We are the automation group of a manufacturer of small electromechanical products, and we equip assembly benches in our own plants. Runs last only weeks, so we need a mobile two-armed robot that takes an operator's place at an existing bench and then moves on to the next.

1. 50 robots a year, for about 60,000 US dollars each in parts and labour.
2. Each hand carries 3 kg and reaches at least 700 mm from shoulder to fingertip.
3. Each hand grips parts 10 to 40 mm across, and can push a held part home along the hand with 40 N over 12 mm.
4. Each arm feels contact forces at the hand. Our other tools fit a flange to ISO 9409-1-31.5-4-M5.
5. An arm can move clear of fixtures while its hand stays where it is.
6. Parts swing to a neighbouring bench, 90 degrees round, within 2 s.
7. The robot finds loose parts itself, also where one of its own hands covers them.
8. It docks against the bench's front rail, which is 30 mm high and centred 685 mm above the floor. Below, the first 400 mm are free between legs 850 mm apart.
9. Working height changes by 250 mm between products. One person resets it within 5 minutes.
10. Nothing is fixed to the floor, which is smooth and level. Two people push the robot, so it weighs at most 220 kg.
11. For moving it passes a 900 mm doorway, is at most 1.3 m long, and fits under storage racking at 1.7 m.
12. Supply is single-phase 230 V, with a rated load of 2,400 W. Five feeders plug into round JIS C 5432 sockets on its sides.
13. An emergency stop within the operator's reach and a two-channel guard contact cut drive power to every motor. No arm may sink when power fails.

# The design

## Three kilograms at arm's length

The worst holding case is a level, outstretched arm with 3 kg in the fingers. I make the upper arm 283 mm, the forearm 262 and the hand 228 from wrist to fingertip, 773 mm in all. The load sits 759 mm out and asks 3 × 9.81 × 0.759 = 22 N m. The arm itself, estimated at 10.4 kg centred 0.33 m out, adds 34. The shoulder must therefore hold 56 N m. The same sum gives about 27 N m at the elbow and 8.6 at the wrist.

The other case is the chest swinging both arms while nothing ties the robot to the floor.

## Standing free beside a bench

Two arms on a fixed chest would be cheaper. But the shoulders are 428 mm apart, so at a bench to one side the far hand would fall short by about that much. A turning waist brings both hands round.

Its reducer can give 217 N m at peak, and the feet must hold that by friction. Four levelling feet stand on average 0.47 m from the waist axis. At a friction of 0.3 they need 217 / (0.3 × 9.81 × 0.47) = 157 kg on them. The chassis is therefore a 20 mm steel plate of about 73 kg, which brings the robot to 200 kg. At half that thickness the margin would shrink to about 4%.

The plate also guards against tipping. The worst case is to the side, where the feet stand only 307 mm out. Two 3 kg loads at full reach pull about 37 N m over them and the arms about 39, while the plate alone resists with about 220.

Castors of 50 mm carry the robot when the feet are wound up. Two low toes run under the bench, and an aluminium bumper, 660 to 712 mm above the floor, meets its rail.

## A column that rises without twisting

Height changes only between products, so a motor lift would add cost for little use. A handwheel drives a Tr20 × 4 screw jack, and 75 turns give 300 mm. The lead angle of 4 degrees is below the friction angle, so the column stays where it is left. With about 45 kg on the screw, the hand pushes some 30 N.

The column runs on two size 15 rails with four blocks. Above the jack's nut it is a closed 90 × 60 × 5 aluminium tube, because it takes the waist's reaction. It twists about 0.05 degrees at 85 N m. The same walls left open at the front would be over a hundred times softer in pure twist.

## Seven axes, one set of links

Six axes would fix the elbow once the hand is placed. A seventh lets the elbow swing clear of fixtures. Apart from dowel holes, each link is symmetric about the plane of its two axes, so one set of six castings serves both arms. This halves the dies, which the cost aim needs.

Each arm joint, like the waist, has a strain-wave reducer with its own crossed-roller bearing:

- **Shoulder, two axes:** size 20 at 160:1 with 200 W gives 64 N m against 56. The next size down lasts at only 51.
- **Upper-arm roll:** size 17 with 140 W gives 33 N m against 27.
- **Elbow:** size 17 with 100 W through a belt gives 31 N m against 27.
- **Last three axes:** size 14 with 50 W gives 11 N m against at most 8.6.
- **Waist:** size 25 with 200 W gives 85 N m. With an estimated 16 kg m² it reaches 90 degrees a second in 0.3 s.

Motors sit on the joint axis where the housing is a round barrel. At elbow and wrist bend they would stick out sideways, so there a belt leads to a servo lying further up the arm.

## Hands that feel and push

Two crossed pairs of fingers each run on racks and one pinion, and open from 6.4 to 50.4 mm. Four rubber pads pressed with 30 N hold 0.8 × 4 × 30 = 96 N, three times the payload's weight. A pair needs 2 × 30 × 7.2 mm = 0.43 N m at its pinion. Friction, estimated at a third more, uses nearly all of the motor's 0.6. A palm on an M4 lead screw pushes 50 N over 15 mm.

Behind the hand, four quartz elements are clamped round a post. A strain-gauged flange would hold a steady reading longer, but it must bend to measure. Quartz stays stiff and has to be reset before each contact. The sensor's cover is the ISO tool flange. The pin that locates the hand on it is bonded into the hand's back plate, so the flange itself has a free hole.

Four cameras look down from the head, which tilts by hand to two positions. One more in each hand sees what that hand hides.

## Processes for fifty a year

The arm links and chest frame are investment castings in A356, with 4 to 5 mm general walls and 1 mm of stock at the seats. Milling these hollow shapes from solid would waste most of the block, and die-casting tools would not pay at 100 of each link a year.

The frame is welded from steel plate and tube. Its rail seats are milled after welding, because welding distorts them. The six large shells are vacuum-formed ABS on one-sided tools, and need draft and round corners. Most smaller covers are sintered nylon without tools. Metal brackets are laser-cut and bent. Reducers, motors, brakes, rails, jack, supplies and cameras are bought.

## Power through turning joints

Mains feeds a 48 V supply for the drives and a 24 V one for logic. Two contactors in series cut the 48 V to all 21 motors, and the spring-applied brakes lose their feed at the same moment.

Three trunks hang in loops beside the lift and pass up through the hollow waist. In the arms a seven-core harness runs from one driver board to the next through the joints, so nothing outside can snag.

## Building it and getting back in

The frame comes first, then lift, controller, chest, casing and head. The ten on-axis motor units, and each wrist with its hand, are built on the bench. Each arm then grows outward, with the harness threaded before a joint is closed and the covers fitted link by link.

For service, a hatch held by magnets bares the handwheel, and lids on the wrist bare its plugs. With one side panel off, each gripper comes away with four screws and two plugs.

## Check against the brief

1. **Cost:** not costed, so the 60,000 dollars are not shown. The hand lift, the shared links and the formed shells serve it, but parts and labour must be priced before release.
2. **Payload and reach:** the reach is met at 773 mm. By calculation the drives hold the payload, at 56 of 64 N m in the shoulder, but the fingers' hold on it is to be tested. Only an eighth of the shoulder's lasting rating is left, so speeding up draws on its peak of 120 N m.
3. **Grip:** the range of 6.4 to 50.4 mm is met. The 12 mm push is missed for many parts. The palm stops 24 mm behind the pads, so a part must reach 36 mm behind them to be pushed that far, and be no more than 30 mm across there if round, or 25 if square, or it meets the hand's camera. The palm therefore needs slim screw-on noses to suit the part. One that ends the push 12 mm past the pads' rear edge is 24 + 12 = 36 mm long, and at 6 mm thick it meets the bumper's top edge when the upper-arm roll swings the hand across it. Still to be worked out are the noses' shapes and screws, how far the arm may turn with one on, and how much of the hand camera's view it takes. The model below has no noses, and it can't be released without them. As the palm pushes, the controller opens the fingers a hair, so that they only guide the part. The palm has just 10 N to spare over the 40, which the pads would use up at 10 / (0.8 × 4) = 3 N each; whether the part stays straight is to be tested. Finger force and the palm's 50 N are to be tested, as friction leaves the fingers little in hand.
4. **Force sensing and flange:** the flange is met, with its bolt circle, its pilot and a free 5 mm hole for a tool's pin. A dowel bonded in there would bar every tool that has a pin of its own, so the hand brings its dowel in its back plate. Sensing is to be tested, drift above all.
5. **Moving clear:** met by the seventh axis, since a placed hand ties down only six. With the arm stretched straight the elbow can't swing aside, and elsewhere the joints' ranges limit how far it can.
6. **Quarter turn:** 1.3 s by calculation. Settling is to be tested.
7. **Finding parts:** to be tested.
8. **Docking:** met. The bumper covers the whole rail, and the 730 mm base passes between the legs. Its toes reach 503 − 205 = 298 mm under the bench, where 400 are free.
9. **Height:** 300 mm, met. The time is to be tested. The crank is in front, so height is set before docking.
10. **Free standing and mass:** the mass is met at 200 kg. Standing free depends on a friction of 0.3 under the feet, which is to be tested on the plant's floors. The raised feet clear the floor by only 5 mm.
11. **Moving size:** met at 792 mm wide, about 1,170 long with the arms folded, and 1,500 high with the lift down and the head level.
12. **Supply:** the five sockets are met. The supplies deliver up to 2,360 W, and their losses would take the inlet past 2,400 if both ran full, so the load is to be tested. With supplies taken as 90% efficient, the controller holds the drives to 2,400 × 0.9 − 360 = 1,800 W, or to less if the test finds them poorer.
13. **Stop:** the cut to every motor is met. The terminal's stop button is at the back, where a person at the bench can't reach it. Every robot therefore comes with a second one on a 5 m lead, which is clamped to the bench within the operator's reach and plugs into the safety socket at the back. Its box also takes the guard contact, as the two share that socket. Only the socket is in the model yet; button, box and lead must be added before release. Both channels run through the plug, so the robot can't start while it is out. That no arm sinks is not shown for every joint. The shoulder brakes hold 1 N m × 160 = 160 N m against 56, the upper-arm roll's 100 against 27, and those of the two wrist rolls 30 against 8.6. The brakes in the belt-driven servos have no stated torque yet. The elbow's must be ordered for at least 27 / 133 = 0.203 N m and the wrist bend's for 8.6 / 100 = 0.09, and the brakes in the belt-driven servos are to be tested. A safe grip through a stop is missed: the fingers have no brake, so a stop may loosen them and a part may drop. Each finger motor needs a spring-applied one, which lengthens the hand. Still to be worked out are a brake that fits behind a 22 mm motor, its feed through the motor's plug, the longer hand's case, screws, pins and leads, and with its length the loads on wrist, elbow and shoulder. The model below doesn't have these brakes, and it can't be released without them.

Stiffness is the main open point. I estimate 1.6 mm of sag and a first mode of 8.5 Hz, both probably hopeful, and they must be measured on the first robot. On the first boards, the hand's 5 V supply and each driver's current reading are to be tested.

design.py (build123d, millimetres) builds the pieces and their assembly, and ends with product, the parts list, where each made piece names the folder of its shop programs. Its other words: bodies: what moves as one, the first standing still; joins: how the copies of a body hold; joints: a tree, each at 0 in the pose drawn; stops: copies that meet at the end of a range; couples: gears, screws, belts and cables; cables: drawn only; order: each copy with the way it comes from, and how far; show: about six seconds of the product at work; yearly: how many are made in a year; spec: the ratings, loads, sizes and flows of such a product; drives: what moves each axis; tools: tool points with their payload. Part 1 of 6:

FILE: design.py
"""Mobile dual-arm robot: a turning waist on a hand-cranked lift, two seven-axis arms with force-sensing hands, and a camera head."""

import math
from collections import defaultdict, namedtuple
from functools import cache

from build123d import *


def polar(d, count, start=0):
    """Points on a pitch circle."""
    return [(d / 2 * math.cos(a), d / 2 * math.sin(a)) for a in (math.radians(start + 360 * k / count) for k in range(count))]


def corners(u, v, at=(0, 0)):
    return [(at[0] + a * u, at[1] + b * v) for a in (1, -1) for b in (1, -1)]


# ---------------------------------------------------------------- axes
SHOULDER_X, SHOULDER_Y, SHOULDER_Z = 214, -168, 1121  # where J1 and J2 of the left arm cross
SHOULDER_SWEEP = 45  # J1 points this far forward of sideways
J1_SEAM, J3_OFFSET, J3_SEAM, UPPER_ARM = -126, 60, 98, 283
J5_OFFSET, J5_SEAM, FOREARM = -15, 100, 262
POSE = (-69.5, 97.5, 40, 77.5, -73.5, 100.5, 270)  # each link's turn about its own axis, left arm
WAIST_Z, LIFT_STROKE, LIFT_LEAD = 1040, 300, 4
HEAD_PIVOT, HEAD_TILT = (-176, 1427), 35

# ---------------------------------------------------------------- general
SEAM = 0.5  # gap between links that turn against each other, and between covers
FIT = 0.02  # clearance of a pilot, taken off the shaft
GLUE_GAP = 0.1  # of a milled seat in which a flange is bonded
RING_PRESS = 0.01  # interference of a ball bearing's inner ring, which also lies against a shoulder
BOND = 0.06  # room for retaining compound
LEAD_IN = 0.5
STOCK = 1  # left on castings where they are machined
SHELL, COVER = 3, 2.5  # walls of formed shells and of printed covers
DRAFT = math.tan(math.radians(1.5))  # on the formed shells
PITCH = {2: 0.4, 2.5: 0.45, 3: 0.5, 4: 0.7, 5: 0.8, 6: 1, 8: 1.25, 10: 1.5, 12: 1.75}
TAP_DRILL = {2: 1.6, 2.5: 2.05, 3: 2.5, 4: 3.3, 5: 4.2, 6: 5, 8: 6.8, 10: 8.5, 12: 10.2}
CLEAR = {2: 2.4, 2.5: 2.9, 3: 3.4, 4: 4.5, 5: 5.5, 6: 6.6, 8: 9}
CAP_HEAD = {2: 3.8, 2.5: 4.5, 3: 5.5, 4: 7, 5: 8.5, 6: 10, 8: 13}  # ISO 4762
COUNTERBORE = {2: 4.3, 2.5: 5.1, 3: 6.2, 4: 7.8, 5: 9.5, 6: 11, 8: 14.5}
PILOT_HOLE = 2.3  # for 2.9 mm thread-forming screws

# ---------------------------------------------------------------- base, cabinet and skirt
BASE_HALF, BASE_REAR, BASE_FRONT, BASE_RIM = 365, 427, -250, 20
TOE_INNER, TOE_TIP, TOE_R, BAY_R, BASE_CORNER, BASE_SHOULDER = 250, -503, 50, 110, 40, 22
BASE_TOP, BASE_RISE, BASE_LEAN = 103, 2, 7  # height under the waist axis; the top climbs rearward and the sides lean in, in degrees
PLINTH_H, PLINTH_W = 12, 22
FEET = [(s * 307, y) for s in (1, -1) for y in (-385, 336)]
CASTORS = [(s * 307, y) for s in (1, -1) for y in (-303, 254)]
FOOT_CAP_D, FOOT_WELL_D, WELL_SCREW_OFFSET = 28, 38, 10
CABINET_SEAM_Y, CABINET_FOOT, BELT_LINE, BELT_RISE = 102, 100, 551, 2.5  # the belt line parts cabinet and skirt, and climbs rearward
# Rows: height, half width at the seam, y of the front or rear wall, corner radius.
CABINET_FRONT = [(70, 271, -198, 92), (115, 268, -196, 88), (180, 261, -193, 78), (256, 250, -189, 64), (330, 236, -185, 50), (400, 229, -183, 44), (470, 229, -183, 44), (600, 229, -183, 44)]
CABINET_REAR = [(70, 271, 381, 30), (115, 268, 382, 30), (180, 261, 384, 30), (256, 250, 387, 30), (330, 236, 392, 30), (372, 231, 397, 30), (408, 229, 420, 40), (440, 229, 423, 40), (470, 229, 423, 40), (600, 229, 423, 40)]
SIDE_SCREWS = [(y, z) for y in (32, 171) for z in (256, 532)]
CUP_D = 16
HATCH_W, HATCH_H, HATCH_Z, HATCH_R = 284, 105, 508, 12
WELL_Y, WELL_Z, WELL_W, WELL_H, WELL_DEPTH, SOCKET_PITCH = -30, 479, 44, 118, 24, 36
REAR_WINDOW = (300, 150, 215)  # width, height and centre height of the mains panel's opening
SKIRT_SEAM_Y, COLUMN_R = 7, 114
SKIRT_FRONT = [(520, 226, -183, 44), (560, 226, -183, 44), (574, 226, -182, 44), (588, 223, -174, 45), (620, 209, -151, 50), (660, 191, -125, 56), (710, 168, -101, 63), (760, 145, -90, 70), (810, 125, -88, 75), (870, 115, -88, 76), (930, 114, -88, 76), (985, 114, -89, 78), (1012, 114, -101, 92), (1034, 114, -113, 108), (1060, 114, -114, 110)]
SKIRT_REAR = [(520, 226, 380, 30), (580, 226, 380, 30), (594, 224, 379, 30), (606, 218, 368, 31), (640, 200, 299, 40), (675, 184, 232, 50), (717, 165, 180, 64), (760, 145, 153, 80), (810, 125, 135, 96), (870, 115, 120, 103), (930, 114, 115, 104), (1000, 114, 114, 104), (1060, 114, 114, 104)]
SKIRT_SCREWS = [(-9, 789), (23, 789)]
SLOT_W, SLOT_Z, SLOT_AT = 62, (761, 903), (44, -10)  # the bumper's two slots, on the diagonals through this point

# ---------------------------------------------------------------- chest, neck and head
NECK_Z, NECK_R = 1213, 70
# Rows: height, half width, front, rear, front and rear corner radius.
CHEST = [(WAIST_Z, 114, -114, 114, 112, 112), (1060, 114, -114, 114, 112, 110), (1085, 114, -114, 120, 112, 74), (1120, 114, -114, 121, 112, 70), (1152, 114, -113, 120, 111, 70), (1172, 109, -102, 117, 102, 70), (1192, 95, -78, 106, 86, 72), (NECK_Z, 71, -56, 86, 69, 69)]
CHEST_BAND_Z, CHEST_SCREW_Z = 1082, 1068
# Rows along the neck: y and z of throat and nape, half width, corner radius.
NECK = [(-55, NECK_Z, 85, NECK_Z, NECK_R, 68), (-48, 1255, 75, 1262, 66, 57), (-56, 1294, 52, 1320, 61, 48), (-81, 1325, 9, 1373, 57, 40), (-123, 1350, -53, 1416, 53, 34), (-166, 1374, -119, 1445, 49, 28), (-194, 1386, -164, 1455, 45, 24)]
NECK_SCREWS = [(21, 1227), (-41, 1337), (-133, 1392)]
BARREL_R, BARREL_HALF, CHIN, PIVOT_WELL = 49, 58, (-240, 1404), 12
HEAD_BOTTOM, BAND_Z, BAND_H = 1407, 1414, 9
# Rows across half the head: x, front, rear, crown.
HEAD = [(0, -328, -238, 1464), (30, -328, -238, 1465), (52, -329, -238, 1475), (74, -338, -238, 1494), (98, -343, -238, 1500), (120, -337, -241, 1494), (135, -324, -254, 1475), (144, -303, -277, 1435)]
LENS_X, LENS_Y, WINDOW_D = 96, -294, 42

# ---------------------------------------------------------------- drives, all
# Strain-wave reducers with full-length gear sets. The wave generator has no coupling hub, and the length is that between the two mounting faces.
# Lasting and peak torque in N m; then, from the ring's back face, the ring and its bolts, the output and its bolts
# (bolts as count and first angle), the flexspline's radius and the cable tube's flange.
Gear = namedtuple("Gear", "size ratio lasting peak d ring_h ring_pcd ring_m ring_holes out_d length out_pcd out_m out_holes spline_r flange_d grams")
GEAR_25 = Gear(25, 120, 140, 217, 110, 17, 101, 4, (12, 0), 84, 34, 72, 5, (6, 0), 31, 36, 1500)
GEAR_20 = Gear(20, 160, 64, 120, 90, 14, 82, 3, (12, 15), 69, 29, 60, 4, (6, 30), 25, 28, 800)
GEAR_17 = Gear(17, 100, 51, 70, 80, 12, 72, 3, (6, 0), 59, 26.5, 51, 3, (6, 0), 21, 28, 560)
GEAR_14 = Gear(14, 100, 11, 28, 60, 10, 52, 3, (4, 45), 44, 23.5, 38, 3, (4, 45), 15, 21, 330)
MOTOR_RPM, EFFICIENCY = 3000, 0.75  # the motors give their watts at this speed, and run up to a third faster
# The harness is a bundle of loose ETFE wires in a braided sleeve: two power cores (section in mm2) and five of 0.25 mm2.
# Its plugs have two power contacts and five small ones, each kind at its own pitch.
Plug = namedtuple("Plug", "name size amps power_pitch signal_pitch leg_hole section cable_d")
ARM_PLUG = Plug("Harness socket", (18, 6.4, 15), 20, 4, 2, 1.8, 1.5, 6)
WRIST_PLUG = Plug("Small harness socket", (14, 5, 14.5), 10, 3, 1.5, 1.2, 0.75, 4.5)
HARNESS_H, HARNESS_BEND = 13.5, 3.2  # it crosses a board this far from its underside, in bends of so many diameters
# What follows the motor's shaft: bearings, brake, encoder ring, driver board, cable tube, and the harness's two plugs with their angles.
Tail = namedtuple("Tail", "bearing shaft_d shaft_bore bearing_d race_d brake_d disc_d pcd lead_r ring_d board_d tube_d tube_bore plugs plug_angles")
LARGE = Tail(6803, 17, 13.5, 26, 19.9, 55, 36, 48, 21.5, 22, 56, 12.5, 10, (ARM_PLUG, ARM_PLUG), (30, 150))
SMALL = Tail(6801, 12, 9, 21, 14.9, 42, 25, 36, 15.5, 16, 45, 8, 6, (WRIST_PLUG, WRIST_PLUG), (30, 150))
BRANCH = LARGE._replace(plugs=(ARM_PLUG, WRIST_PLUG), plug_angles=(10, 170))  # at elbow and waist, where the thinner harness starts behind a fuse
# A coaxial drive: frameless motor in a turned cup behind the reducer.
Drive = namedtuple("Drive", "name gear tail cup_d stator_d stator_bore stator_h rotor_bore rotor_h watts grams")
SHOULDER_DRIVE = Drive("Shoulder", GEAR_20, LARGE, 75, 69, 40, 22, 21, 12, 200, 230)
ROLL_DRIVE = Drive("Roll", GEAR_17, LARGE, 56, 50, 30, 22, 21, 14, 140, 135)
WRIST_DRIVE = Drive("Wrist", GEAR_14, SMALL, 43, 38, 23, 18, 15, 10, 50, 75)
CUP_FLANGE, CUP_FLOOR, PLATE_H, BEARING_H, BRAKE_H, CARRIER_H, BOARD_H, O_CORD = 4, 8, 3, 5, 10, 3.5, 1.6, 1.5
TUBE_FLANGE, TUBE_SUNK, OUTPUT_WEB, SEAL_W, BRAKE_PILOT, BRAKE_SEAT, CLIP_FOOT = 2, 0.1, 5.5, 3, 1, 7.5, 1.5
CUP_COLLAR_D, CUP_COLLAR_H = GEAR_20.d + 2, 3  # the shoulder's reducers stand out of their links, so a collar on the cup centres the ring on the motor's shaft
SPRING_T, SPRING_FREE, SPRING_FITTED = 0.3, 0.8, 0.6  # the disc spring behind a rotor's floating bearing
# A belt drive: a packaged servo on a slotted plate turns the reducer's input shaft. Heights count from the ring's back face.
Belt = namedtuple("Belt", "name gear tail input_d tube_d tube_bore pulley_teeth pinion_teeth pulley_z belt_w centres flange servo_l servo_z watts grams")
WAIST_BELT = Belt("Waist", GEAR_25, BRANCH, 28, 21, 18, 60, 40, 51, 9, 64, 60, 98, 72, 200, 1300)
ELBOW_BELT = Belt("Elbow", GEAR_17, BRANCH, 18, 12.5, 10, 48, 36, 37.5, 6, 144, 40, 78, 28.5, 100, 600)
BEND_BELT = Belt("Bend", GEAR_14, SMALL, 8, 0, 0, 26, 26, 24, 6, 84, 40, 60, 15.5, 50, 400)
SERVO = {40: (46, 30, 8, 4), 60: (70, 50, 14, 5)}  # by flange: pitch circle, pilot, shaft, screw
SERVO_BRAKE, SERVO_ENCODER = 14, 8  # of its length, a flat brake and a magnetic encoder take so much; the rest is a short many-pole motor
SERVO_PLATE, SHAFT_FLAT, BELT_PITCH = 2.5, 0.5, 2

# ---------------------------------------------------------------- arm links, each with its own axis along z and the next along x
J2_GEAR, J3_GEAR, J4_GEAR, J5_GEAR, J6_GEAR, J7_GEAR = -5, 74.5, 16.5, 85, 25, 38.5  # where each reducer's back face lies along its axis
STUB_D, HUB_D, HUB_TOP, BARREL_D, HOOD_L, UPRIGHT = 100, 104, -58.5, 96, 77, 7
UPPER_D, FACE_Z, FACE_LEAN, CAP_D, CAP_BORE, CAP_SCREWS = 90, 83, 20, 80, 72, [(45, 6), (45, -6)]
ARCH_Z, ARCH_R, PLATE_IN, PLATE_SEAM, PLATE_OUT, LINK_WALL = 164, 24, 41, 60, 80, 4
ARM_COVER_SCREWS = [*corners(39.5, 40.5, (0, 209.5)), (0, UPPER_ARM + 39.5), (36, 112), (-36, 112)]
ELBOW_BOARD_Z, DRIVER_D, PLUG_H = 212, 6.5, 4  # the board, and the plugged holes for a screwdriver
FEED_WALL, FEED_END = 10, 12  # the drum's wall is so thick, up to this x, between the cover's ribs and the servo's
FOREARM_D, ELBOW_SEAM, ELBOW_COVER_X = 78, -34, 72
# Rows along the elbow housing: x, half width, inner and outer side, and their corner radii.
ELBOW = [(0, 46, -53, 40, 14, 3), (24, 45.5, -53, 40, 15, 3), (45, 44, -54, 40, 20, 9), (66, 41.5, -55, 32, 30, 27), (82, 40, -55, 25, 39, 39)]
ELBOW_SCREWS, ELBOW_PLUGS = [(65, 31), (65, -31), (-28, 28), (-28, -28)], [(66, 29), (66, -29)]
ELBOW_HOLLOW, HOLLOW_ROOF, HOLLOW_R = [(26, -34), (70, -21), (70, 21), (26, 34)], 6, 2  # cored out between the J4 seat and the nose
FORK_RING, FORK_END, FORK_HALF, FORK_BACK = 112, 205, 28, -30
CHEEK_IN, CHEEK_SEAM, CHEEK_OUT, CHEEK_R, CHEEK_ROOT = 36.5, 52, 60, 32, 120
CHEEK_SCREWS = [*corners(27.5, 40, (0, 184)), (0, FOREARM + 27.5)]
CABLE_CHEEK_OUT, CABLE_CHEEK_IN, CABLE_CHEEK_SCREWS, BEND_BOARD_Z = -50, -38, [(24.7, 143), (-24.7, 143), (0, 202)], 171
WRIST_REAR, WRIST_FRONT, WRIST_HALF, WRIST_FLOOR, NOSE_D, NOSE_END, BUMP_D, SWIVEL_D = -38, 31, 42, -31, 70, 58, 67, 25
WRIST_TOP, BUMP_TOP = 26, CHEEK_IN - SEAM
WRIST_SIDE = [(WRIST_REAR + 4, WRIST_FLOOR + 1), (WRIST_FRONT - 5, WRIST_FLOOR + 1), (WRIST_FRONT - 1, -22), (WRIST_FRONT - 1, 12), (17, WRIST_TOP - 1), (-24, WRIST_TOP - 1), (WRIST_REAR + 4, 12)]
WRIST_WINDOW, WRIST_PLATE_T, WRIST_LID, WRIST_LID_T = (-3, -2.5), 3, 42, 1
WRIST_LID_SCREWS, WRIST_PLATE_SCREWS = corners(17.5, 17.5, WRIST_WINDOW), corners(26, 5, WRIST_WINDOW)
WRIST_SCREWS = WRIST_LID_SCREWS + WRIST_PLATE_SCREWS

# ---------------------------------------------------------------- force sensor and hand, along z from the wrist's centre
SENSOR_D, SENSOR_BORE, SENSOR_Z, POST, POST_TOP, FLANGE_Z, KEY_HOLE = 66, 11, 66, 34, 81, 88, 4
QUARTZ, PRELOAD_Z, WALL_BAR, WALL_BOLT_V, SENSOR_SKIRT = (10, 5, 4), (70, 78.2), (24, 15, 6), 8, 1.5
TOOL_PCD, TOOL_PILOT, TOOL_SINK = 31.5, 20, 11.2  # ISO 9409-1-31.5-4-M5, and the countersink for ISO 10642 screws
HAND, HAND_BACK, HAND_DECK, GUIDE, GUIDE_TOP, HAND_END, FINGERTIP = 88, 93, 140, 72, 171, 187, 228
HAND_BOLTS, HAND_WALL, DECK_T, SLIDER_Z = corners(37.5, 37.5), 3, 2, 146
PANEL_T, PANEL_SCREW_PITCH = 1, 10  # the hand's four side panels
HAND_PINS, CASE_SPIGOT, CASE_WINDOW, CASE_WINDOW_V = [(-30, 19.5), (0, -14)], 2, (26, 35, 5), 22
MODULE, PINION_TEETH, PINION_W, BACKLASH, RACK_D, ROD_D, RACK_L = 0.8, 18, 6, 0.06, 8, 6, 70
PINION_AT, RACK_LEVELS, ROD_Y = (-3 * math.pi * MODULE, 19.5), (151, 162), (-21, -30)
RACK_Y = tuple(PINION_AT[1] + s * (MODULE * PINION_TEETH / 2 + RACK_D / 2 - MODULE) for s in (-1, 1))
FINGER_STROKE, FINGER_T, FINGER_SCREWS, SLIDER_T = 22, 6, (175.5, 183), 6
PAD_L, PAD_T, PAD_R, ROD_SEAT, RACK_FLAT = 14, 2, 1, 2, 0.6  # the fingers' rubber pads, and the seats of rack and rod in their slider
PALM_STROKE, PALM_D, PALM_Z, PALM_PIN, STEM_D = 15, 24, GUIDE_TOP, (6, -6), 8
# Brushless gear motors: the fingers' is a flat motor 15 long on a three-stage planetary gear 31 long, the palm's has one stage
Gearmotor = namedtuple("Gearmotor", "name d length shaft_d pilot_d pcd watts grams")
FINGER_MOTOR, PALM_MOTOR = Gearmotor("Finger", 22, 46, 6, 10, 18, 6, 95), Gearmotor("Palm", 16, 36, 3, 6, 11, 4, 38)
HAND_CAMERA, HAND_BOARD, HAND_BOARD_X, HAND_BOARD_BOLTS, HAND_SPACER = (14, 19.5), (28, 68, 2), 25, [(0, 19.5), (0, -13)], 6
LEAD_PITCH, LEAD_SOCKETS = 1.5, {8: (13.5, 3.5, 6), 4: (7.5, 3.5, 6)}  # by their number of ways

# ---------------------------------------------------------------- chest frame, turned so that the left shoulder points along +x
STUB_OFFSET, STUB_END = (SHOULDER_X + SHOULDER_Y) / math.sqrt(2), (SHOULDER_X - SHOULDER_Y) / math.sqrt(2) + J1_SEAM
WAIST_GEAR_Z, TUB_R, TUB_LOBE, TUB_FLOOR, TUB_TOP, LID_T = WAIST_Z - GEAR_25.length, 85, 47, 8, 1172, 5
LID_SCREWS, LID_SLOT, LID_SLOT_Y, WAIST_BOARD_Y = [(57, -53), (-57, -53), (64, 44), (-64, 44)], (14, 22, 5), 6, -42
STUB_RIB = 7  # width of the ribs that take the J1 bolts
CHEST_FIXINGS = [(12, CHEST_SCREW_Z), (27, CHEST_SCREW_Z), (27, 1150), (120, 1060), (120, 1150)]  # degrees round from the front, height

# ---------------------------------------------------------------- neck spine and head's inside
TONGUE_T, SPINE_IN, SPINE_T, SPINE_BEND, SPINE_FOOT, SPINE_Z = 20, 11, 5, 8, 32, TUB_TOP + LID_T
SPINE = [(-22, SPINE_Z + SPINE_T + SPINE_BEND), (30, SPINE_Z + SPINE_T + SPINE_BEND), (30, 1200), (44, 1215, 8), (38, 1300, 60), (-18, 1376, 80), (-134, 1440, 20), (-158, 1466, 10), (-190, 1468, 14), (-212, 1430, 14), (-196, 1392, 14), (-140, 1382, 30), (-52, 1326, 40), (-22, 1285, 40)]
SPINE_BOLTS, LOCK_R, LOCK_D, LOCK_LIFT, LOCK_KNOB, LOCK_EARS, SPACER_D = [(34, -12), (34, 20)], 24, 5, 6, 18, [(13, 0), (-13, 0)], 10
BAR_T, TONGUE_BOLTS, HEAD_SCREWS = 4, [(0, -256), (0, -280)], [*corners(52, 26, (0, -284)), (122, -268), (-122, -268)]
CAMERA, CAMERA_PITCH, HUB, HUB_Y, LAMP, LAMP_Y, THRUST_WASHER = (20, 30), 21, (44, 16, 8), -301, (90, 3, 4), -314, 0.8

# ---------------------------------------------------------------- frame and lift
CHASSIS_Z, CHASSIS_T, DECK_Z, DECK_H = 62, 20, 561, 6  # the robot stands free: at a friction of 0.3 its feet need 160 kg on them to hold the waist's 217 N m
FLOOR = CHASSIS_Z + CHASSIS_T
FOOT_TOP, FOOT_TURNS = FLOOR - 4, 4  # the feet are wound up so far to let the castors down
POST_W, POST_WALL, POST_X, POST_YS = 30, 4, 190, (32, 171, 345)
DECK = [(203, -168, 30), (203, 418, 16), (-203, 418, 16), (-203, -168, 30)]
MAST, MAST_R, MAST_Y, MAST_TOP = (60, 40, 6), 9, 51, 972
RAIL_PAD, RAIL_SEAT = (60, 8), 2  # a flat bar on the mast, in which the rails' seats are milled so deep after welding
RAIL_X, RAIL_W, RAIL_Z, RAIL_BOLTS, BLOCK_ZS, BLOCK = 19, 15, (440, 968), range(464, 968, 60), (475, 625), (34, 60, 28)  # size 15 profile rail
CARRIAGE, CARRIAGE_R, CARRIAGE_Z, CARRIAGE_WINDOW = (90, 60, 5), 8, 440, (74, 586)  # a closed tube, open in front only up to the jack's nut
CARRIAGE_FLANGE, COLUMN_TOP_T, SLEEVE_D, SLEEVE_Z = (148, 11), 20, 160, 690
MAST_FRONT = MAST_Y - MAST[1] / 2
MAST_FACE = MAST_FRONT - RAIL_PAD[1] + RAIL_SEAT
WEB_Y, COLUMN_TOP_Z = MAST_FACE - BLOCK[2], WAIST_GEAR_Z + 3 - COLUMN_TOP_T
COLUMN_BOLTS, COLUMN_DOWELS, SLEEVE_SEAT = polar(132, 6, 30), polar(132, 2, 15), 155
COLUMN_TOP_R = SLEEVE_SEAT / 2 - 0.1
JACK, JACK_Y, JACK_Z, JACK_BRACKET_T, SPINDLE_D, SPINDLE_TOP, NUT_Z, NUT_BLOCK = 50, -42, 505, 6, 20, 896, 548, (54, 30)
WHEEL_D, WHEEL_HUB, CRANK_D, CRANK_END, CRANK_R, CRANK_HANDLE = 80, (26, 22), 12, 162, 30, (16, 68)
CLAMP, CLAMP_PITCH, DECK_CLAMP, CARRIAGE_CLAMP = (22, 9, 10), 12, (110, -25), (-36, 452)  # twin cable clamps, at each end of the trunks' loops
BOSS_SPOTS = [(310, -120), (310, 120)]  # where the base covers are propped on the chassis
STAY_X, STAY_T, STAY_Y, STAY_TOP, STAY_BOLTS = 84, 10, (-64, 32), 830, (-48, 16)

# ---------------------------------------------------------------- bumper, hatch, handle and terminal
BUMPER_HALF, BUMPER_FRONT, BUMPER_T, BUMPER_R, BUMPER_Z, BUMPER_SCREWS = 112, -205, 8, 14, (660, 712), [(-57, 779), (-57, 801)]
BUMPER_HEEL, BUMPER_X = -128, BUMPER_HALF - BUMPER_T / 2  # the heel that bears on a prop
BUMPER_SIDE = [(BUMPER_HEEL, 660, 2), (BUMPER_HEEL, 672, 4), (-106, 710, 20), (-87, 762, 10), (-82, 769, 4), (-46, 769, 4), (-46, 811, 4), (-122, 811, 6)]
PROP, PROP_Y, PROP_Z, PROP_SCREW = (28, 20), (-104, -10), 666, 40  # hidden bars that back the bumper's heels
HATCH_Y, HATCH_T, VENT_D, VENT_PITCH, VENT_COUNT = CABINET_FRONT[-1][2], 1.5, 7, (14.4, 7.6), (15, 9)
HANDLE_X, HANDLE_Y, HANDLE_D, HANDLE_FOOT, HANDLE_KNEE, HANDLE_LEAN, HANDLE_BEND, BAR_Z = 183, 400, 25, 445, 646, 28, 75, 892
BAR_Y = HANDLE_Y + (BAR_Z - HANDLE_KNEE) * math.tan(math.radians(HANDLE_LEAN))
TEE_D, TEE_SPAN, TEE_BRANCH, KNOB_D, KNOB_X, BAR_HALF = 50, (142, 236), 104, 68, 396, 360
TERMINAL, TERMINAL_Y, TERMINAL_Z, TERMINAL_R, GLAND_Z, GLAND_OUT, BRACKET_HALF = (300, 286, 64), 557, 934, 30, 829, 54, 97
TERMINAL_SCREWS = [*corners(114, 131), *corners(138, 96), (138, 0), (-138, 0), (0, 131)]
TERMINAL_PLATE_T, BRACKET_SCREWS, DISPLAY, STOP_AT = 4, corners(70, 22, (0, 886)), (250, 180, 22), (85, 830)
PUSH_BUTTONS = {"Reset button": (-50, 830), "Release button": (-95, 830)}

# ---------------------------------------------------------------- controller
RACK, RACK_AT, RACK_T, RACK_H = (330, 262), 214, 4, 30
SHELF = FLOOR + RACK_H
# Bought units: size, place of the middle of the foot, grams.
Unit = namedtuple("Unit", "size at grams bought finish")
UNITS = {
    "Drive supply": Unit((280, 100, 82), (0, 290, SHELF), 4000, "switching power supply 200-240 V to 48 V 40 A 2000 W", "aluminium"),
    "Logic supply": Unit((110, 60, 100), (-88, 200, SHELF), 1000, "switching power supply 200-240 V to 24 V 15 A 360 W", "aluminium"),
    "Backup battery": Unit((100, 70, 110), (108, 36, FLOOR), 1900, "uninterruptible supply 24 V 10 A with NiMH battery 4.5 Ah, charger and fuse", "dark grey plastic"),
    "Mains filter": Unit((90, 55, 45), (-98, 125, SHELF), 600, "mains filter 250 V 16 A", "zinc steel"),
    "Computer": Unit((300, 150, 120), (0, -85, FLOOR), 7500, "motion and vision computer 24 V 120 W with bus master, force inputs, user I/O and backup cell", "dark grey paint"),
    "Contactor": Unit((60, 45, 85), (0, 0, DECK_Z + DECK_H), 450, "contactor 48 V DC 50 A, coil 24 V", "dark grey plastic"),
    "Safety relay": Unit((90, 23, 60), (0, 215, DECK_Z + DECK_H), 200, "two-channel safety relay 24 V with monitored reset and three 6 A contacts", "yellow plastic"),
    "Braking resistor": Unit((150, 40, 20), (0, 285, DECK_Z + DECK_H), 400, "braking resistor 5 ohm 200 W with thermal switch", "aluminium"),
}
CONTACTORS = [(55, 150), (-55, 150)]
POWER_BOARD, POWER_AT, POWER_BOLTS, POWER_PLUG, STANDOFF_H = (150, 110), (75, 168), corners(68, 48), (26, 10, 12), 6
POWER_TERMINALS = {"supply": (-40, -46), "resistor": (40, -46), "left": (-45, 46), "right": (-15, 46), "chest": (15, 46), "logic": (45, 46), "video": (50, 28)}
LEG_PITCH, LEG_HOLE = 3.5, 1.8  # of the power terminals
PANEL_Y, PANEL, FAN, FAN_X, PANEL_BOLTS = 376, (320, 305), (120, 25), 80, [(151, 360), (-151, 360)]
PANEL_PARTS = {"Mains inlet": ((-110, 175), (32, 24, 28), 42), "Breaker": ((-110, 245), (36, 45, 26), 48), "Terminal socket": ((-40, 260), (24, 24, 20), 36), "Safety socket": ((-62, 212), (24, 24, 20), 36)}  # place, body, distance between its screws
PANEL_STUD = (-30, 175)

ALONG_Z, ALONG_X, ALONG_Y = Plane.XY, Plane.YZ, Plane.XZ  # sketch planes; XZ looks toward -y
CUT, KEEP = Mode.SUBTRACT, Mode.INTERSECT


# ================================================================ features
def prism(sketch, a, b, on=ALONG_Z, mode=Mode.ADD):
    """Extrudes a sketch from a to b along a plane's normal."""
    extrude(on.offset(min(a, b)).location * sketch, abs(b - a), dir=on.z_dir, mode=mode)


def rod(d, a, b, at=((0, 0),), on=ALONG_Z, mode=Mode.ADD):
    add([Solid.make_cylinder(d / 2, abs(b - a), Plane(on.from_local_coords((u, v, min(a, b))), on.x_dir, on.z_dir)) for u, v in at], mode=mode)


def hole(d, a, b, at=((0, 0),), on=ALONG_Z):
    rod(d, a, b, at, on, CUT)


def block(x0, x1, y0, y1, z0, z1, mode=Mode.ADD):
    add(Solid.make_box(abs(x1 - x0), abs(y1 - y0), abs(z1 - z0), Plane((min(x0, x1), min(y0, y1), min(z0, z1)))), mode=mode)


def turned(profile, at=((0, 0),), on=ALONG_Z, mode=Mode.ADD):
    """Revolves a closed profile of (radius, height) about the plane's normal through each point."""
    solid = Solid.revolve(Face(Wire.make_polygon([(r, 0, z) for r, z in profile])), 360, Axis.Z)
    add([solid.moved(on.location * Pos(u, v)) for u, v in at], mode=mode)


def tapped(size, face, end, at=((0, 0),), on=ALONG_Z):
    """Blind threads from face to end, drilled two pitches deeper."""
    way, core = math.copysign(1, end - face), TAP_DRILL[size] / 2
    floor = end + way * 2 * PITCH[size]
    turned([(0, face), (size / 2, face), (size / 2, end), (core, end), (core, floor), (0, floor + way * core * math.tan(math.radians(20)))], at, on, CUT)


def counterbored(size, top, seat, end, at=((0, 0),), on=ALONG_Z):
    """Holes for cap screws whose heads bear at seat."""
    turned([(0, top), (COUNTERBORE[size] / 2, top), (COUNTERBORE[size] / 2, seat), (CLEAR[size] / 2, seat), (CLEAR[size] / 2, end), (0, end)], at, on, CUT)


def recess(d, mouth, floor, at=((0, 0),), on=ALONG_Z):
    """A pilot bore with its lead-in."""
    way = math.copysign(LEAD_IN, floor - mouth)
    turned([(0, mouth), (d / 2 + LEAD_IN, mouth), (d / 2, mouth + way), (d / 2, floor), (0, floor)], at, on, CUT)


def pad(w, h, r=0, at=(0, 0)):
    with BuildSketch(mode=Mode.PRIVATE) as sketch, Locations(at):
        RectangleRounded(w, h, r) if r else Rectangle(w, h)
    return sketch.sketch


def hexagon(flats):
    return outline(polar(flats / math.cos(math.radians(30)), 6))


def outline(points):
    """A sketch through points (u, v) or (u, v, corner radius)."""
    edges, ends = [], []
    for k, p in enumerate(points):
        here, r = Vector(p[0], p[1]), p[2] if len(p) > 2 else 0
        back, on = ((Vector(q[0], q[1]) - here).normalized() for q in (points[k - 1], points[(k + 1) % len(points)]))
        half = math.radians(back.get_angle(on)) / 2
        run = r / math.tan(half)
        ends.append((here + back * run, here + (back + on).normalized() * (r / math.sin(half) - r) if r else None, here + on * run))
    for k, (a, mid, b) in enumerate(ends):
        edges += [Edge.make_three_point_arc(a, mid, b)] if mid is not None else []
        edges.append(Edge.make_line(b, ends[(k + 1) % len(ends)][0]))
    face = Face(Wire(edges))
    return face if face.normal_at().Z > 0 else -face


def capsule(*circles):
    """The outline that a band takes round circles (u, v, radius), given anticlockwise."""
    spots = []
    for (u, v, r), (u2, v2, r2) in zip(circles, circles[1:] + circles[:1]):
        a = math.atan2(v2 - v, u2 - u) - math.acos((r - r2) / math.hypot(u2 - u, v2 - v))
        way = Vector(math.cos(a), math.sin(a))
        spots.append((Vector(u, v) + way * r, Vector(u2, v2) + way * r2))
    edges = []
    for (a, b), (c, _) in zip(spots, spots[1:] + spots[:1]):
        edges += [Edge.make_line(a, b), Edge.make_tangent_arc(b, b - a, c)]
    return Face(Wire(edges))


def eased(rows, count):
    """Rows at even steps, on curves that pass through the given ones and never overshoot them."""
    steps = [math.hypot(b[0] - a[0], max(abs(v - u) for u, v in zip(a[1:], b[1:]))) for a, b in zip(rows, rows[1:])]
    rates = [[(v - u) / h for u, v in zip(a, b)] for a, b, h in zip(rows, rows[1:], steps)]
    slopes = [rates[0], *([2 * p * q / (p + q) if p * q > 0 else 0 for p, q in zip(a, b)] for a, b in zip(rates, rates[1:])), rates[-1]]
    out = []
    for i in range(count):
        s, k = i * sum(steps) / (count - 1), 0
        while k < len(steps) - 1 and s > steps[k]:
            s, k = s - steps[k], k + 1
        t, h = s / steps[k], steps[k]
        out.append([(1 + 2 * t) * (1 - t) ** 2 * a + t * (1 - t) ** 2 * h * p + t * t * (3 - 2 * t) * b + t * t * (t - 1) * h * q for a, b, p, q in zip(rows[k], rows[k + 1], slopes[k], slopes[k + 1])])
    return out


def slant(rows, k, value):
    """How much wider a wall is, measured level, where the value climbs along the rows."""
    a, b = rows[max(k - 1, 0)], rows[min(k + 1, len(rows) - 1)]
    return math.hypot(1, (value(b) - value(a)) / (b[0] - a[0]))


def between(rows, at, column):
    """A column of the rows at one height."""
    fine = eased(rows, 200)
    return min(fine, key=lambda row: abs(row[0] - at))[column]


def lofted(sections):
    return Solid.make_loft([face.outer_wire() for face in sections])


def rising(height, degrees):
    """A plane at this height over the waist axis that climbs rearward."""
    return Plane(Pos(0, 0, height) * Rot(degrees, 0, 0))


def lobed(d, boss_d, bosses):
    """A round room with ribs standing into it, one for each tapped hole."""
    with BuildSketch(mode=Mode.PRIVATE) as sketch:
        Circle(d / 2)
        for u, v in bosses:
            with Locations(Rot(0, 0, math.degrees(math.atan2(v, u))) * Pos(math.hypot(u, v) + 10, 0)):
                SlotCenterToCenter(20, boss_d, mode=CUT)
    return sketch.sketch


def without(sketch, d, spots):
    """A room's outline less the bosses that stand in it."""
    with BuildSketch(mode=Mode.PRIVATE) as room:
        add(sketch)
        with Locations(spots):
            Circle(d / 2, mode=CUT)
    return room.sketch


def moved_to(point, on=ALONG_Z):
    return Plane(point, on.x_dir, on.z_dir)


def bend(radius, thickness, a, b, centre, start, on):
    """A quarter bend of sheet from a to b along the plane's normal; start is the angle at which it begins."""
    with BuildSketch(mode=Mode.PRIVATE) as ring:
        Circle(radius + thickness)
        Circle(radius, mode=CUT)
        Rectangle(100, 100, rotation=start, align=Align.MIN, mode=KEEP)
    prism(Pos(*centre) * ring.sketch, a, b, on)


# ================================================================ base, cabinet and skirt: vacuum-formed ABS
def shell_body(rows, seam, inset=0, count=16, past=0):
    """Half a casing, from its seam to its front or rear wall, drafted toward that wall. inset gives the face inside; past runs on beyond the seam."""
    rows, sections = eased(rows, count), []
    way = math.copysign(1, rows[0][2] - seam)
    diagonal = lambda row: (row[1] + way * row[2]) / math.sqrt(2) - (math.sqrt(2) - 1) * row[3]
    for k, row in enumerate(rows):
        x = row[1] - inset * slant(rows, k, lambda q: q[1])
        y = row[2] - way * inset * slant(rows, k, lambda q: q[2])
        r = ((x + way * y) / math.sqrt(2) - diagonal(row) + inset * slant(rows, k, diagonal)) / (math.sqrt(2) - 1)
        near, far, back = x + past * DRAFT, x - abs(y - seam) * DRAFT, seam - way * past
        sections.append(Pos(0, 0, row[0]) * outline([(near, back), (far, y, r), (-far, y, r), (-near, back)]))
    return lofted(sections)


def formed(rows, seam, count):
    way = math.copysign(1, rows[0][2] - seam)
    add(shell_body(rows, seam, 0, count, -SEAM / 2))
    add(shell_body(rows, seam, SHELL, count, 20), mode=CUT)


def hatch_outline():
    return pad(HATCH_W + 3, HATCH_H + 3, HATCH_R + 1.5, (0, HATCH_Z))


def hatch_opening():
    prism(hatch_outline(), 160, 200, ALONG_Y, CUT)


def cabinet_half(rows, count):
    formed(rows, CABINET_SEAM_Y, count)
    split(bisect_by=rising(BELT_LINE - SEAM, BELT_RISE), keep=Keep.BOTTOM)
    split(bisect_by=Plane.XY.offset(CABINET_FOOT), keep=Keep.TOP)
    hole(CUP_D + 0.2, -300, 300, [(y, z) for y, z in SIDE_SCREWS if (y - CABINET_SEAM_Y) * rows[0][2] > 0], ALONG_X)


@cache
def make_cabinet_front():
    with BuildPart() as shell:
        cabinet_half(CABINET_FRONT, 14)
        hatch_opening()
        prism(pad(WELL_W, WELL_H, 8, (WELL_Y, WELL_Z)), -300, 300, ALONG_X, CUT)
    return shell.part


@cache
def make_cabinet_rear():
    with BuildPart() as shell:
        cabinet_half(CABINET_REAR, 36)
        prism(pad(*REAR_WINDOW[:2], 10, (0, REAR_WINDOW[2])), -450, -350, ALONG_Y, CUT)
    return shell.part


def skirt_half(rows, count):
    formed(rows, SKIRT_SEAM_Y, count)
    split(bisect_by=rising(BELT_LINE + SEAM, BELT_RISE), keep=Keep.TOP)
    split(bisect_by=Plane.XY.offset(WAIST_Z - 2), keep=Keep.BOTTOM)
    hole(CUP_D + 0.2, -300, 300, [(y, z) for y, z in SKIRT_SCREWS if (y - SKIRT_SEAM_Y) * rows[0][2] > 0], ALONG_X)


def slot_plane(side):
    return Plane((side * SLOT_AT[0], SLOT_AT[1], 0), (1, side, 0), (side, -1, 0))


def slot_outline():
    return pad(SLOT_W, SLOT_Z[1] - SLOT_Z[0], 6.5, (0, sum(SLOT_Z) / 2))


@cache
def make_skirt_front():
    with BuildPart() as shell:
        skirt_half(SKIRT_FRONT, 40)
        hatch_opening()
        for side in (1, -1):
            prism(slot_outline(), 40, 140, slot_plane(side), CUT)
            hole(10, 100, 140, [(side * BUMPER_X, PROP_Z)], ALONG_Y)
    return shell.part


@cache
def make_skirt_rear():
    with BuildPart() as shell:
        skirt_half(SKIRT_REAR, 64)
    return shell.part


def base_plan(inset):
    """The base from above: a platform with two toes."""
    x, inner, tip = BASE_HALF - inset, TOE_INNER + inset, TOE_TIP + inset
    half = [(inner, BASE_FRONT + inset, BAY_R + inset), (inner, tip, TOE_R - inset), (x, tip, TOE_R - inset), (x, BASE_REAR - inset, BASE_CORNER - inset)]
    return outline(half + [(-u, v, r) for u, v, r in reversed(half)])


def cabinet_plan(grow, less_behind=0):
    """The outline of the cabinet's foot."""
    _, x, front, front_r = CABINET_FRONT[1]
    _, _, rear, rear_r = CABINET_REAR[1]
    half = [(x + grow - (CABINET_SEAM_Y - front) * DRAFT, front - grow, front_r + grow), (x + grow, CABINET_SEAM_Y), (x + grow - (rear - CABINET_SEAM_Y) * DRAFT, rear + grow - less_behind, rear_r + grow)]
    return outline(half + [(-p[0], *p[1:]) for p in reversed(half)])


@cache
def base_body(inset=0):
    """The whole base cover as a solid; inset gives the face inside."""
    top, lean = rising(BASE_TOP - inset, BASE_RISE), math.tan(math.radians(BASE_LEAN))
    low, high = -10, 140
    spread = lambda z: (PLINTH_H - z) * (PLINTH_W - 4) / PLINTH_H
    with BuildPart() as base:
        loft([Pos(0, 0, z) * base_plan(inset + (z - BASE_RIM) * lean) for z in (low, high)], ruled=True)
        split(bisect_by=top, keep=Keep.BOTTOM)
        fillet(base.faces().sort_by(Axis.Z)[-1].edges(), BASE_SHOULDER - inset)
        loft([top.offset(z).location * cabinet_plan(4 + spread(z) - inset / 4, spread(z) / 2 + inset / 4) for z in (-9, PLINTH_H)], ruled=True)
    return base.part


def base_cover(side):
    with BuildPart() as cover:
        add(base_body())
        add(base_body(SHELL), mode=CUT)
        block(side * SEAM / 2, side * 400, -600, 600, BASE_RIM, 200, KEEP)
        prism(cabinet_plan(4), 60, 200, mode=CUT)
        hole(FOOT_CAP_D + 0.2, 60, 200, [p for p in FEET if p[0] * side > 0])
    return cover.part


@cache
def make_base_cover_left():
    return base_cover(1)


@cache
def make_base_cover_right():
    with BuildPart() as cover:
        add(mirror(make_base_cover_left(), Plane.YZ, mode=Mode.PRIVATE))
    return cover.part


# ================================================================ chest, neck and head: outer bodies
@cache
def chest_body(inset=0):
    rows, sections = eased(CHEST, 16), []
    for k, (z, x, front, rear, front_r, rear_r) in enumerate(rows):
        dx, df, dr = (inset * slant(rows, k, lambda q: q[i]) for i in (1, 2, 3))
        x, front, rear, front_r, rear_r = x - dx, front + df, rear - dr, front_r - max(dx, df), rear_r - max(dx, dr)
        past = bool(inset) * ((k == len(rows) - 1) - (k == 0)) * 0.3
        sections.append(Pos(0, 0, z + past) * outline([(x, front, front_r), (x, rear, rear_r), (-x, rear, rear_r), (-x, front, front_r)]))
    return lofted(sections)


@cache
def neck_body(inset=0):
    sections = []
    for k, (y0, z0, y1, z1, half, r) in enumerate(eased(NECK, 13)):
        across = Vector(0, y1 - y0, z1 - z0)
        plane = Plane((0, (y0 + y1) / 2, (z0 + z1) / 2 + (k == 0) * (SEAM - inset)), (1, 0, 0), Vector(1, 0, 0).cross(across))
        sections.append(plane.location * outline([(u, v, min(r, across.length / 2 - 1) - inset) for u, v in polygon_of(half - inset, across.length / 2 - inset)]))
    with BuildPart() as barrel:
        prism(capsule((*HEAD_PIVOT, BARREL_R - inset), (CHIN[0] + 18, CHIN[1], 16 - inset)), inset - BARREL_HALF, BARREL_HALF - inset, ALONG_X)
        fillet([e for f in barrel.faces().filter_by(Axis.X) for e in f.edges()], 12 - inset)
        block(-70, 70, -300, HEAD_PIVOT[0] - BARREL_R - 1 + inset, CHIN[1] + 1 - inset, 1500, CUT)
        add(lofted(sections))
    return barrel.part


def polygon_of(u, v):
    return [(u, -v), (u, v), (-u, v), (-u, -v)]


@cache
def head_body(inset=0):
    """The two-humped crown, standing on z = 0."""
    half = eased(HEAD, 15)
    rows, sections = [[-row[0], *row[1:]] for row in reversed(half[1:])] + half, []
    for k, (x, front, rear, crown) in enumerate(rows):
        df, dr, dz = (inset * slant(rows, k, lambda q: q[i]) for i in (1, 2, 3))
        front, rear, high = front + df, rear - dr, crown - BAND_Z - BAND_H - dz
        if high > 4 and rear - front > 8:
            foot, mid, reach = -bool(inset), (front + rear) / 2, (rear - front) / 2
            arch = [(-1, 0), (-0.86, 0.33), (-0.58, 0.7), (-0.2, 0.95), (0.2, 1), (0.65, 0.9), (0.92, 0.55), (1, 0)]
            points = [Vector(x, mid + u * reach, v * high + foot * (v == 0)) for u, v in arch]
            sections.append(Face(Wire([Edge.make_spline(points, parameters=list(range(len(arch)))), Edge.make_line(points[-1], points[0])])))
    return lofted(sections)


# ================================================================ drives, each along z from its reducer's back face
def ring_bolts(gear):
    return polar(gear.ring_pcd, *gear.ring_holes)


def out_bolts(gear):
    return polar(gear.out_pcd, *gear.out_holes)


def dowel_spot(gear):
    """The pin that clocks a link on the reducer's output."""
    count, start = gear.out_holes
    return polar(gear.out_pcd, 1, start + 180 / count)


def gear_seat(gear, mouth, seat, on, d=0):
    """In the link that carries the ring: a pilot bore, and threads in its floor. d is for a cup that is wider than the ring."""
    recess(d or gear.d, mouth, seat, on=on)
    tapped(gear.ring_m, seat, seat + math.copysign(gear.ring_m + 5, seat - mouth), ring_bolts(gear), on)


def output_seat(gear, mouth, face, head, back, on, bore):
    """In the link that carries the output: pilot, bolt holes whose heads bear at head, dowel and cable way."""
    recess(gear.out_d, mouth, face, on=on)
    counterbored(gear.out_m, back, head, face, out_bolts(gear), on) if back != head else hole(CLEAR[gear.out_m], face, head, out_bolts(gear), on)
    hole(3.1, face, back, dowel_spot(gear), on)
    hole(bore, face, back, on=on)


@cache
def make_gear_ring(gear, back_bore=0):
    """Outer bearing ring and flexspline; on a belt drive, its back is closed round the input shaft."""
    r, race, cup = gear.d / 2 - FIT / 2, gear.out_d / 2 + 0.04, gear.spline_r
    mid, inner = gear.ring_h / 2 + 1, back_bore / 2 or cup
    lip = [(cup, 2), (inner, 2)] if back_bore else []
    with BuildPart() as ring:
        turned([(inner, 0), (r - 0.4, 0), (r, 0.4), (r, gear.ring_h), (race, gear.ring_h), (race, mid + 2), (race - 1.5, mid), (race, mid - 2), (race, 1), (cup + 0.4, 1), (cup + 0.4, cam_span(gear)[1]), (cup, cam_span(gear)[1]), *lip])
        counterbored(gear.ring_m, gear.ring_h, gear.ring_h - gear.ring_m, 0, ring_bolts(gear))
    return ring.part


@cache
def make_gear_output(gear, bore, tail=None):
    """Circular spline and inner bearing ring, closed by a web; in a coaxial drive the web seats a shaft seal and the cable tube."""
    r, cup, top, mid = gear.out_d / 2 - FIT / 2, gear.spline_r + 0.5, gear.length, gear.ring_h / 2 + 1
    with BuildPart() as output:
        turned([(cup, 1.5), (r, 1.5), (r, mid - 2), (r - 1.5, mid), (r, mid + 2), (r, top - 0.4), (r - 0.4, top), (bore / 2, top), (bore / 2, top - OUTPUT_WEB), (cup, top - OUTPUT_WEB)])
        tapped(gear.out_m, top, top - gear.out_m - 4, out_bolts(gear))
        hole(3, top - 3, top, dowel_spot(gear))
        if tail:
            hole(gear.flange_d + FIT, top - TUBE_FLANGE, top)
            hole(nose_d(tail) + 2 * SEAL_W, top - TUBE_FLANGE - SEAL_W, top)
    return output.part


def make_drive_output(drive):
    return make_gear_output(drive.gear, nose_d(drive.tail) + 2, drive.tail)


def nose_d(tail):
    """The rotor shaft's end, on which the output's seal runs; the wave generator's flat passes over it."""
    return round(tail.shaft_d - 2 * SHAFT_FLAT)


def flatted(d):
    """The bore for a shaft with a flat on its +x side."""
    with BuildSketch(mode=Mode.PRIVATE) as bore:
        Circle(d / 2)
        add(pad(d, d, 0, (d - SHAFT_FLAT + FIT, 0)), mode=CUT)
    return bore.sketch

def shaft_flat(d, a, b):
    block(d / 2 - SHAFT_FLAT, d, -d, d, a, b, CUT)


def cam_span(gear):
    return gear.length - OUTPUT_WEB - 8, gear.length - OUTPUT_WEB - 1


@cache
def make_wave_generator(drive):
    gear = drive.gear
    with BuildPart() as cam:
        rod(2 * gear.spline_r - 0.1, *cam_span(gear))
        prism(flatted(drive.tail.shaft_d), *cam_span(gear), mode=CUT)
    return cam.part


def stack(drive):
    """Heights in a coaxial drive: the stator's two ends, the cup's back, the brake's back, the board's two faces."""
    stator = -PLATE_H - 1 - drive.stator_h
    back = stator - 1 - CUP_FLOOR
    board = back - BRAKE_H - CARRIER_H
    return -PLATE_H - 1, stator, back, back - BRAKE_H, board, board - BOARD_H


def tail_bolts(tail):
    return polar(tail.pcd, 3, 90)


def brake_bolts(tail):
    return polar(tail.pcd, 3, 60)


def lead_spot(tail):
    """Where the motor's leads pass cup and brake."""
    return [(0, -tail.lead_r)]


def cup_rim_d(drive):
    return CUP_COLLAR_D if drive is SHOULDER_DRIVE else drive.gear.d


@cache
def make_motor_cup(drive):
    """Holds the stator and the fixed bearing; a spigot on its back centres the brake, and at the shoulder a collar centres the reducer."""
    gear, tail, (_, stator, back, *_) = drive.gear, drive.tail, stack(drive)
    r, rim, bore, seat, floor, c = drive.cup_d / 2 - FIT / 2, cup_rim_d(drive) / 2 - FIT / 2, drive.stator_d / 2, tail.bearing_d / 2 + FIT / 2, stator - 1, LEAD_IN
    lip, spigot, end = tail.bearing_d / 2 - 1.2, tail.bearing_d / 2 + 1 - FIT / 2, back - BRAKE_PILOT
    outside = [(lip, end), (spigot - 0.3, end), (spigot, end + 0.3), (spigot, back), (r - c, back), (r, back + c), (r, -CUP_FLANGE), (rim - c, -CUP_FLANGE), (rim, c - CUP_FLANGE), (rim, 0)]
    inside = [(bore + 2 + c, 0), (bore + 2, -c), (bore + 2, -PLATE_H), (bore + c, -PLATE_H), (bore, -PLATE_H - c), (bore, stator), (bore - 1, stator), (bore - 1, floor), (seat + c, floor), (seat, floor - c), (seat, floor - BEARING_H), (lip, floor - BEARING_H)]
    with BuildPart() as cup:
        turned(outside + inside)
        if cup_rim_d(drive) > gear.d:
            rod(2 * rim, 0, CUP_COLLAR_H)
            recess(gear.d, CUP_COLLAR_H, 0)
        hole(CLEAR[gear.ring_m], -CUP_FLANGE, 0, ring_bolts(gear))
        tapped(2.5, back, back + 5.6, brake_bolts(tail))
        hole(3.4, back, floor, lead_spot(tail))
    return cup.part


BEARING_TOP = BEARING_H - PLATE_H
SPRING_SEAT = BEARING_TOP + SPRING_FITTED
PLATE_SEAL = SPRING_SEAT + 1.4


@cache
def make_front_plate(drive):
    """Its rim is shut in between the cup and the reducer's ring. Its boss stands into the flexspline, with the floating bearing, its spring and a shaft seal."""
    tail, r, c, gland, top = drive.tail, drive.stator_d / 2, 0.3, 0.8 * O_CORD, PLATE_SEAL + SEAL_W
    rim, boss, seat, lip, seal = r + 2 - FIT / 2, tail.bearing_d / 2 + 2.5, tail.bearing_d / 2 + FIT / 2, tail.race_d / 2, tail.shaft_d / 2 + SEAL_W
    outside = [(boss, top), (boss, 0), (r, 0), (r, -gland), (rim, -gland), (rim, c - PLATE_H), (rim - c, -PLATE_H)]
    inside = [(seat + c, -PLATE_H), (seat, c - PLATE_H), (seat, SPRING_SEAT), (lip, SPRING_SEAT), (lip, PLATE_SEAL), (seal, PLATE_SEAL), (seal, top - c), (seal + c, top)]
    with BuildPart() as plate:
        turned(outside + inside)
    return plate.part


@cache
def make_bearing_spring(tail):
    """Presses the floating bearing's outer ring rearward; drawn at its free height."""
    outer, inner = tail.bearing_d / 2 - 0.15, tail.race_d / 2 + 0.2
    with BuildPart() as spring:
        turned([(outer, 0), (outer, SPRING_T), (outer - 0.4, SPRING_T), (inner, SPRING_FREE), (inner, SPRING_FREE - SPRING_T), (outer - 0.4, 0)])
    return spring.part


@cache
def make_shaft_seal(d):
    """Its lip looks along +z, toward the grease."""
    r, rim = d / 2, d / 2 + SEAL_W
    with BuildPart() as seal:
        turned([(r + 0.6, 0), (rim, 0), (rim, SEAL_W), (rim - 0.9, SEAL_W), (rim - 0.9, 0.9), (r + 1.2, 0.9), (r + 0.6, 2.4), (r - 0.05, 2.4), (r - 0.05, 1.8)])
    return seal.part


@cache
def make_stator(drive):
    top, bottom, *_ = stack(drive)
    with BuildPart() as stator:
        rod(drive.stator_d - BOND, bottom, top)
        chamfer(stator.edges().filter_by(GeomType.CIRCLE), 0.4)
        hole(drive.stator_bore, bottom, top)
    return stator.part


def rotor_span(drive):
    top, bottom, *_ = stack(drive)
    return (top + bottom - drive.rotor_h) / 2, (top + bottom + drive.rotor_h) / 2


@cache
def make_rotor(drive):
    with BuildPart() as rotor:
        rod(drive.stator_bore - 1, *rotor_span(drive))
        hole(drive.rotor_bore, *rotor_span(drive))
        chamfer(rotor.edges().filter_by(GeomType.CIRCLE), 0.3)
    return rotor.part


def journals(drive):
    """The ground diameters of a rotor shaft, rear to front: brake end, two bearing seats, reducer end, nose."""
    d, (_, stator, *_, board), cam = drive.tail.shaft_d, stack(drive), cam_span(drive.gear)[1]
    rear, tip = stator - 1 - BEARING_H, drive.gear.length - TUBE_FLANGE - 0.5
    return (d - FIT, board - 2, rear), (d + RING_PRESS, rear, stator - 1), (d + RING_PRESS, -PLATE_H, BEARING_TOP), (d - FIT, BEARING_TOP, cam), (nose_d(drive.tail) - 0.1, cam, tip)


def rotor_flats(drive):
    """Brake disc and wave generator sit on these, against the flat's end."""
    return (journals(drive)[0][1], stack(drive)[2] - 1), cam_span(drive.gear)


def rotor_section(drive, stock=0):
    """stock is left on the journals for the grinder."""
    tail, c, collar = drive.tail, 0.3, rotor_span(drive)[0]
    race, seat, bore = tail.race_d / 2 - 0.3, drive.rotor_bore / 2 - BOND / 2, tail.shaft_bore / 2
    (_, end, _), (_, _, rear), (_, front, _), _, (_, _, tip) = steps = journals(drive)
    lands = [((round(d) / 2 + stock) if stock else d / 2, z) for d, *span in steps for z in span]
    r, nose, lead = lands[0][0], lands[-1][0], c + stock
    middle = [(race, rear), (race, collar - 2), (seat + 1, collar - 2), (seat + 1, collar), (seat, collar), (seat, front - 2), (race, front - 2), (race, front)]
    return list(dict.fromkeys([(bore, end), (r - lead, end), (r, end + lead), *lands[1:4], *middle, *lands[4:-1], (nose, tip - lead), (nose - lead, tip), (bore, tip)]))


@cache
def make_rotor_shaft(drive):
    with BuildPart() as shaft:
        turned(rotor_section(drive))
        for span in rotor_flats(drive):
            shaft_flat(drive.tail.shaft_d, *span)
    return shaft.part


@cache
def make_bearing_ring(tail, outer):
    """A ring of a thin-section ball bearing; the outer one is drawn with its seals and its balls, which run in the inner one's groove."""
    ball, groove = 1.2, 0.25
    with BuildPart() as ring:
        rod(tail.bearing_d if outer else tail.race_d, 0, BEARING_H)
        hole(tail.race_d + 0.1 if outer else tail.shaft_d, 0, BEARING_H)
        rims = ring.edges().filter_by(GeomType.CIRCLE).sort_by(SortBy.RADIUS)
        chamfer(rims[2:] if outer else rims[:2], 0.3)
        with Locations((0, 0, BEARING_H / 2)):
            Torus(tail.race_d / 2 + ball - groove, ball - FIT * outer, mode=Mode.ADD if outer else CUT)
    return ring.part


@cache
def make_brake(tail):
    """Coil, springs and plates of a spring-applied brake, hanging from z = 0. It has three screws of its own, and threads in its back for the driver board."""
    r, bore, room, pilot = tail.brake_d / 2, tail.shaft_d / 2 + 2.5, tail.disc_d / 2 + 0.3, tail.bearing_d / 2 + 1
    with BuildPart() as brake:
        turned([(pilot, 0), (r, 0), (r, -BRAKE_H), (bore, -BRAKE_H), (bore, -3.6), (room, -3.6), (room, -1.4), (pilot, -1.4)])
        counterbored(2.5, -BRAKE_H, -BRAKE_SEAT, 0, brake_bolts(tail))
        hole(2.5, -BRAKE_H, -4, tail_bolts(tail))
        hole(3.4, -BRAKE_H, 0, lead_spot(tail))
    return brake.part


@cache
def make_brake_disc(tail):
    with BuildPart() as disc:
        rod(tail.shaft_d + 4, -7, -1)
        rod(tail.disc_d, -3.5, -1.5)
        prism(flatted(tail.shaft_d), -7, -1, mode=CUT)
    return disc.part


@cache
def make_board_carrier(tail):
    with BuildPart() as carrier:
        rod(tail.pcd + 5, 0, 1.5)
        hole(tail.pcd - 1, 0, 1.5)
        rod(6, 0, CARRIER_H, tail_bolts(tail))
        hole(CLEAR[2.5], 0, CARRIER_H, tail_bolts(tail))
    return carrier.part


@cache
def make_encoder_ring(tail):
    with BuildPart() as ring:
        rod(tail.ring_d, 0, 4)
        hole(tail.shaft_d + BOND, 0, 4)
    return ring.part


@cache
def make_driver_board(tail):
    with BuildPart() as board:
        rod(tail.board_d, 0, BOARD_H)
        hole(tail.ring_d + 2, 0, BOARD_H)
        hole(2.7, 0, BOARD_H, tail_bolts(tail))
        for plug, place in zip(tail.plugs, socket_spots(tail)):
            hole(plug.leg_hole, 0, BOARD_H, [tuple((place * Pos(u, 0)).position)[:2] for u in socket_legs(plug)[:2]])
    return board.part


def socket_legs(plug):
    """Along a socket: its two power legs, then the five small ones."""
    along = [0, plug.power_pitch, *(1.5 * plug.power_pitch + (k + 0.5) * plug.signal_pitch for k in range(5))]
    return [u - along[-1] / 2 for u in along]


def socket_spots(tail):
    """The harness comes in by one socket and goes on from the other: place and turn on the board."""
    return [Rot(0, 0, a) * Pos(tail.board_d / 2 - 5, 0, BOARD_H) * Rot(0, 0, 90) for a in tail.plug_angles]


@cache
def make_socket(w, d, h):
    # A keyed socket and its latched plug, drawn as one block without contacts
    with BuildPart() as socket:
        block(-w / 2, w / 2, -d / 2, d / 2, 0, h)
        block(-1.5, 1.5, -d / 2, 0.8 - d / 2, 2, h, CUT)
    return socket.part


def harness_arch(tail):
    """Where the harness lies in the cable tube, off its axis, and the radius at which it bends over to the plug."""
    d = tail.plugs[1].cable_d
    return 0.2 - (tail.tube_bore - d) / 2, HARNESS_BEND * d


@cache
def make_harness_clip(tail):
    """A bridge under two of the board's screws. The harness snaps into its eye, which keeps the joint's twist and pull off the plug; +x points to the plug."""
    feet, d, (lane, r) = polar(tail.pcd, 3, 60)[::2], tail.plugs[1].cable_d, harness_arch(tail)
    u, v = feet[0]
    lean = math.asin((lane + r - u) / r)
    eye = HARNESS_H - BOARD_H - r * (1 - math.cos(lean))
    half = [(v - 5, 3.5), (v - 4, 2), (v - 4, 0), (v - 2.5, 0), (v - 2.5, 6), (d / 2 + 1.6, 7), (d / 2 + 1.6, eye + d / 2 + 0.5)]
    with BuildPart() as clip:
        prism(outline(half + [(-y, z) for y, z in reversed(half)]), u - 1.5, u + 1.5, ALONG_X)
        rod(6, 0, CLIP_FOOT, feet)
        hole(CLEAR[2.5], 0, CLIP_FOOT, feet)
        hole(d + 0.3, -5, 5, on=Plane((u, 0, eye), (0, 1, 0), (math.cos(lean), 0, math.sin(lean))))
        block(u - 2, u + 2, -0.3 * d, 0.3 * d, eye, eye + d, CUT)
    return clip.part
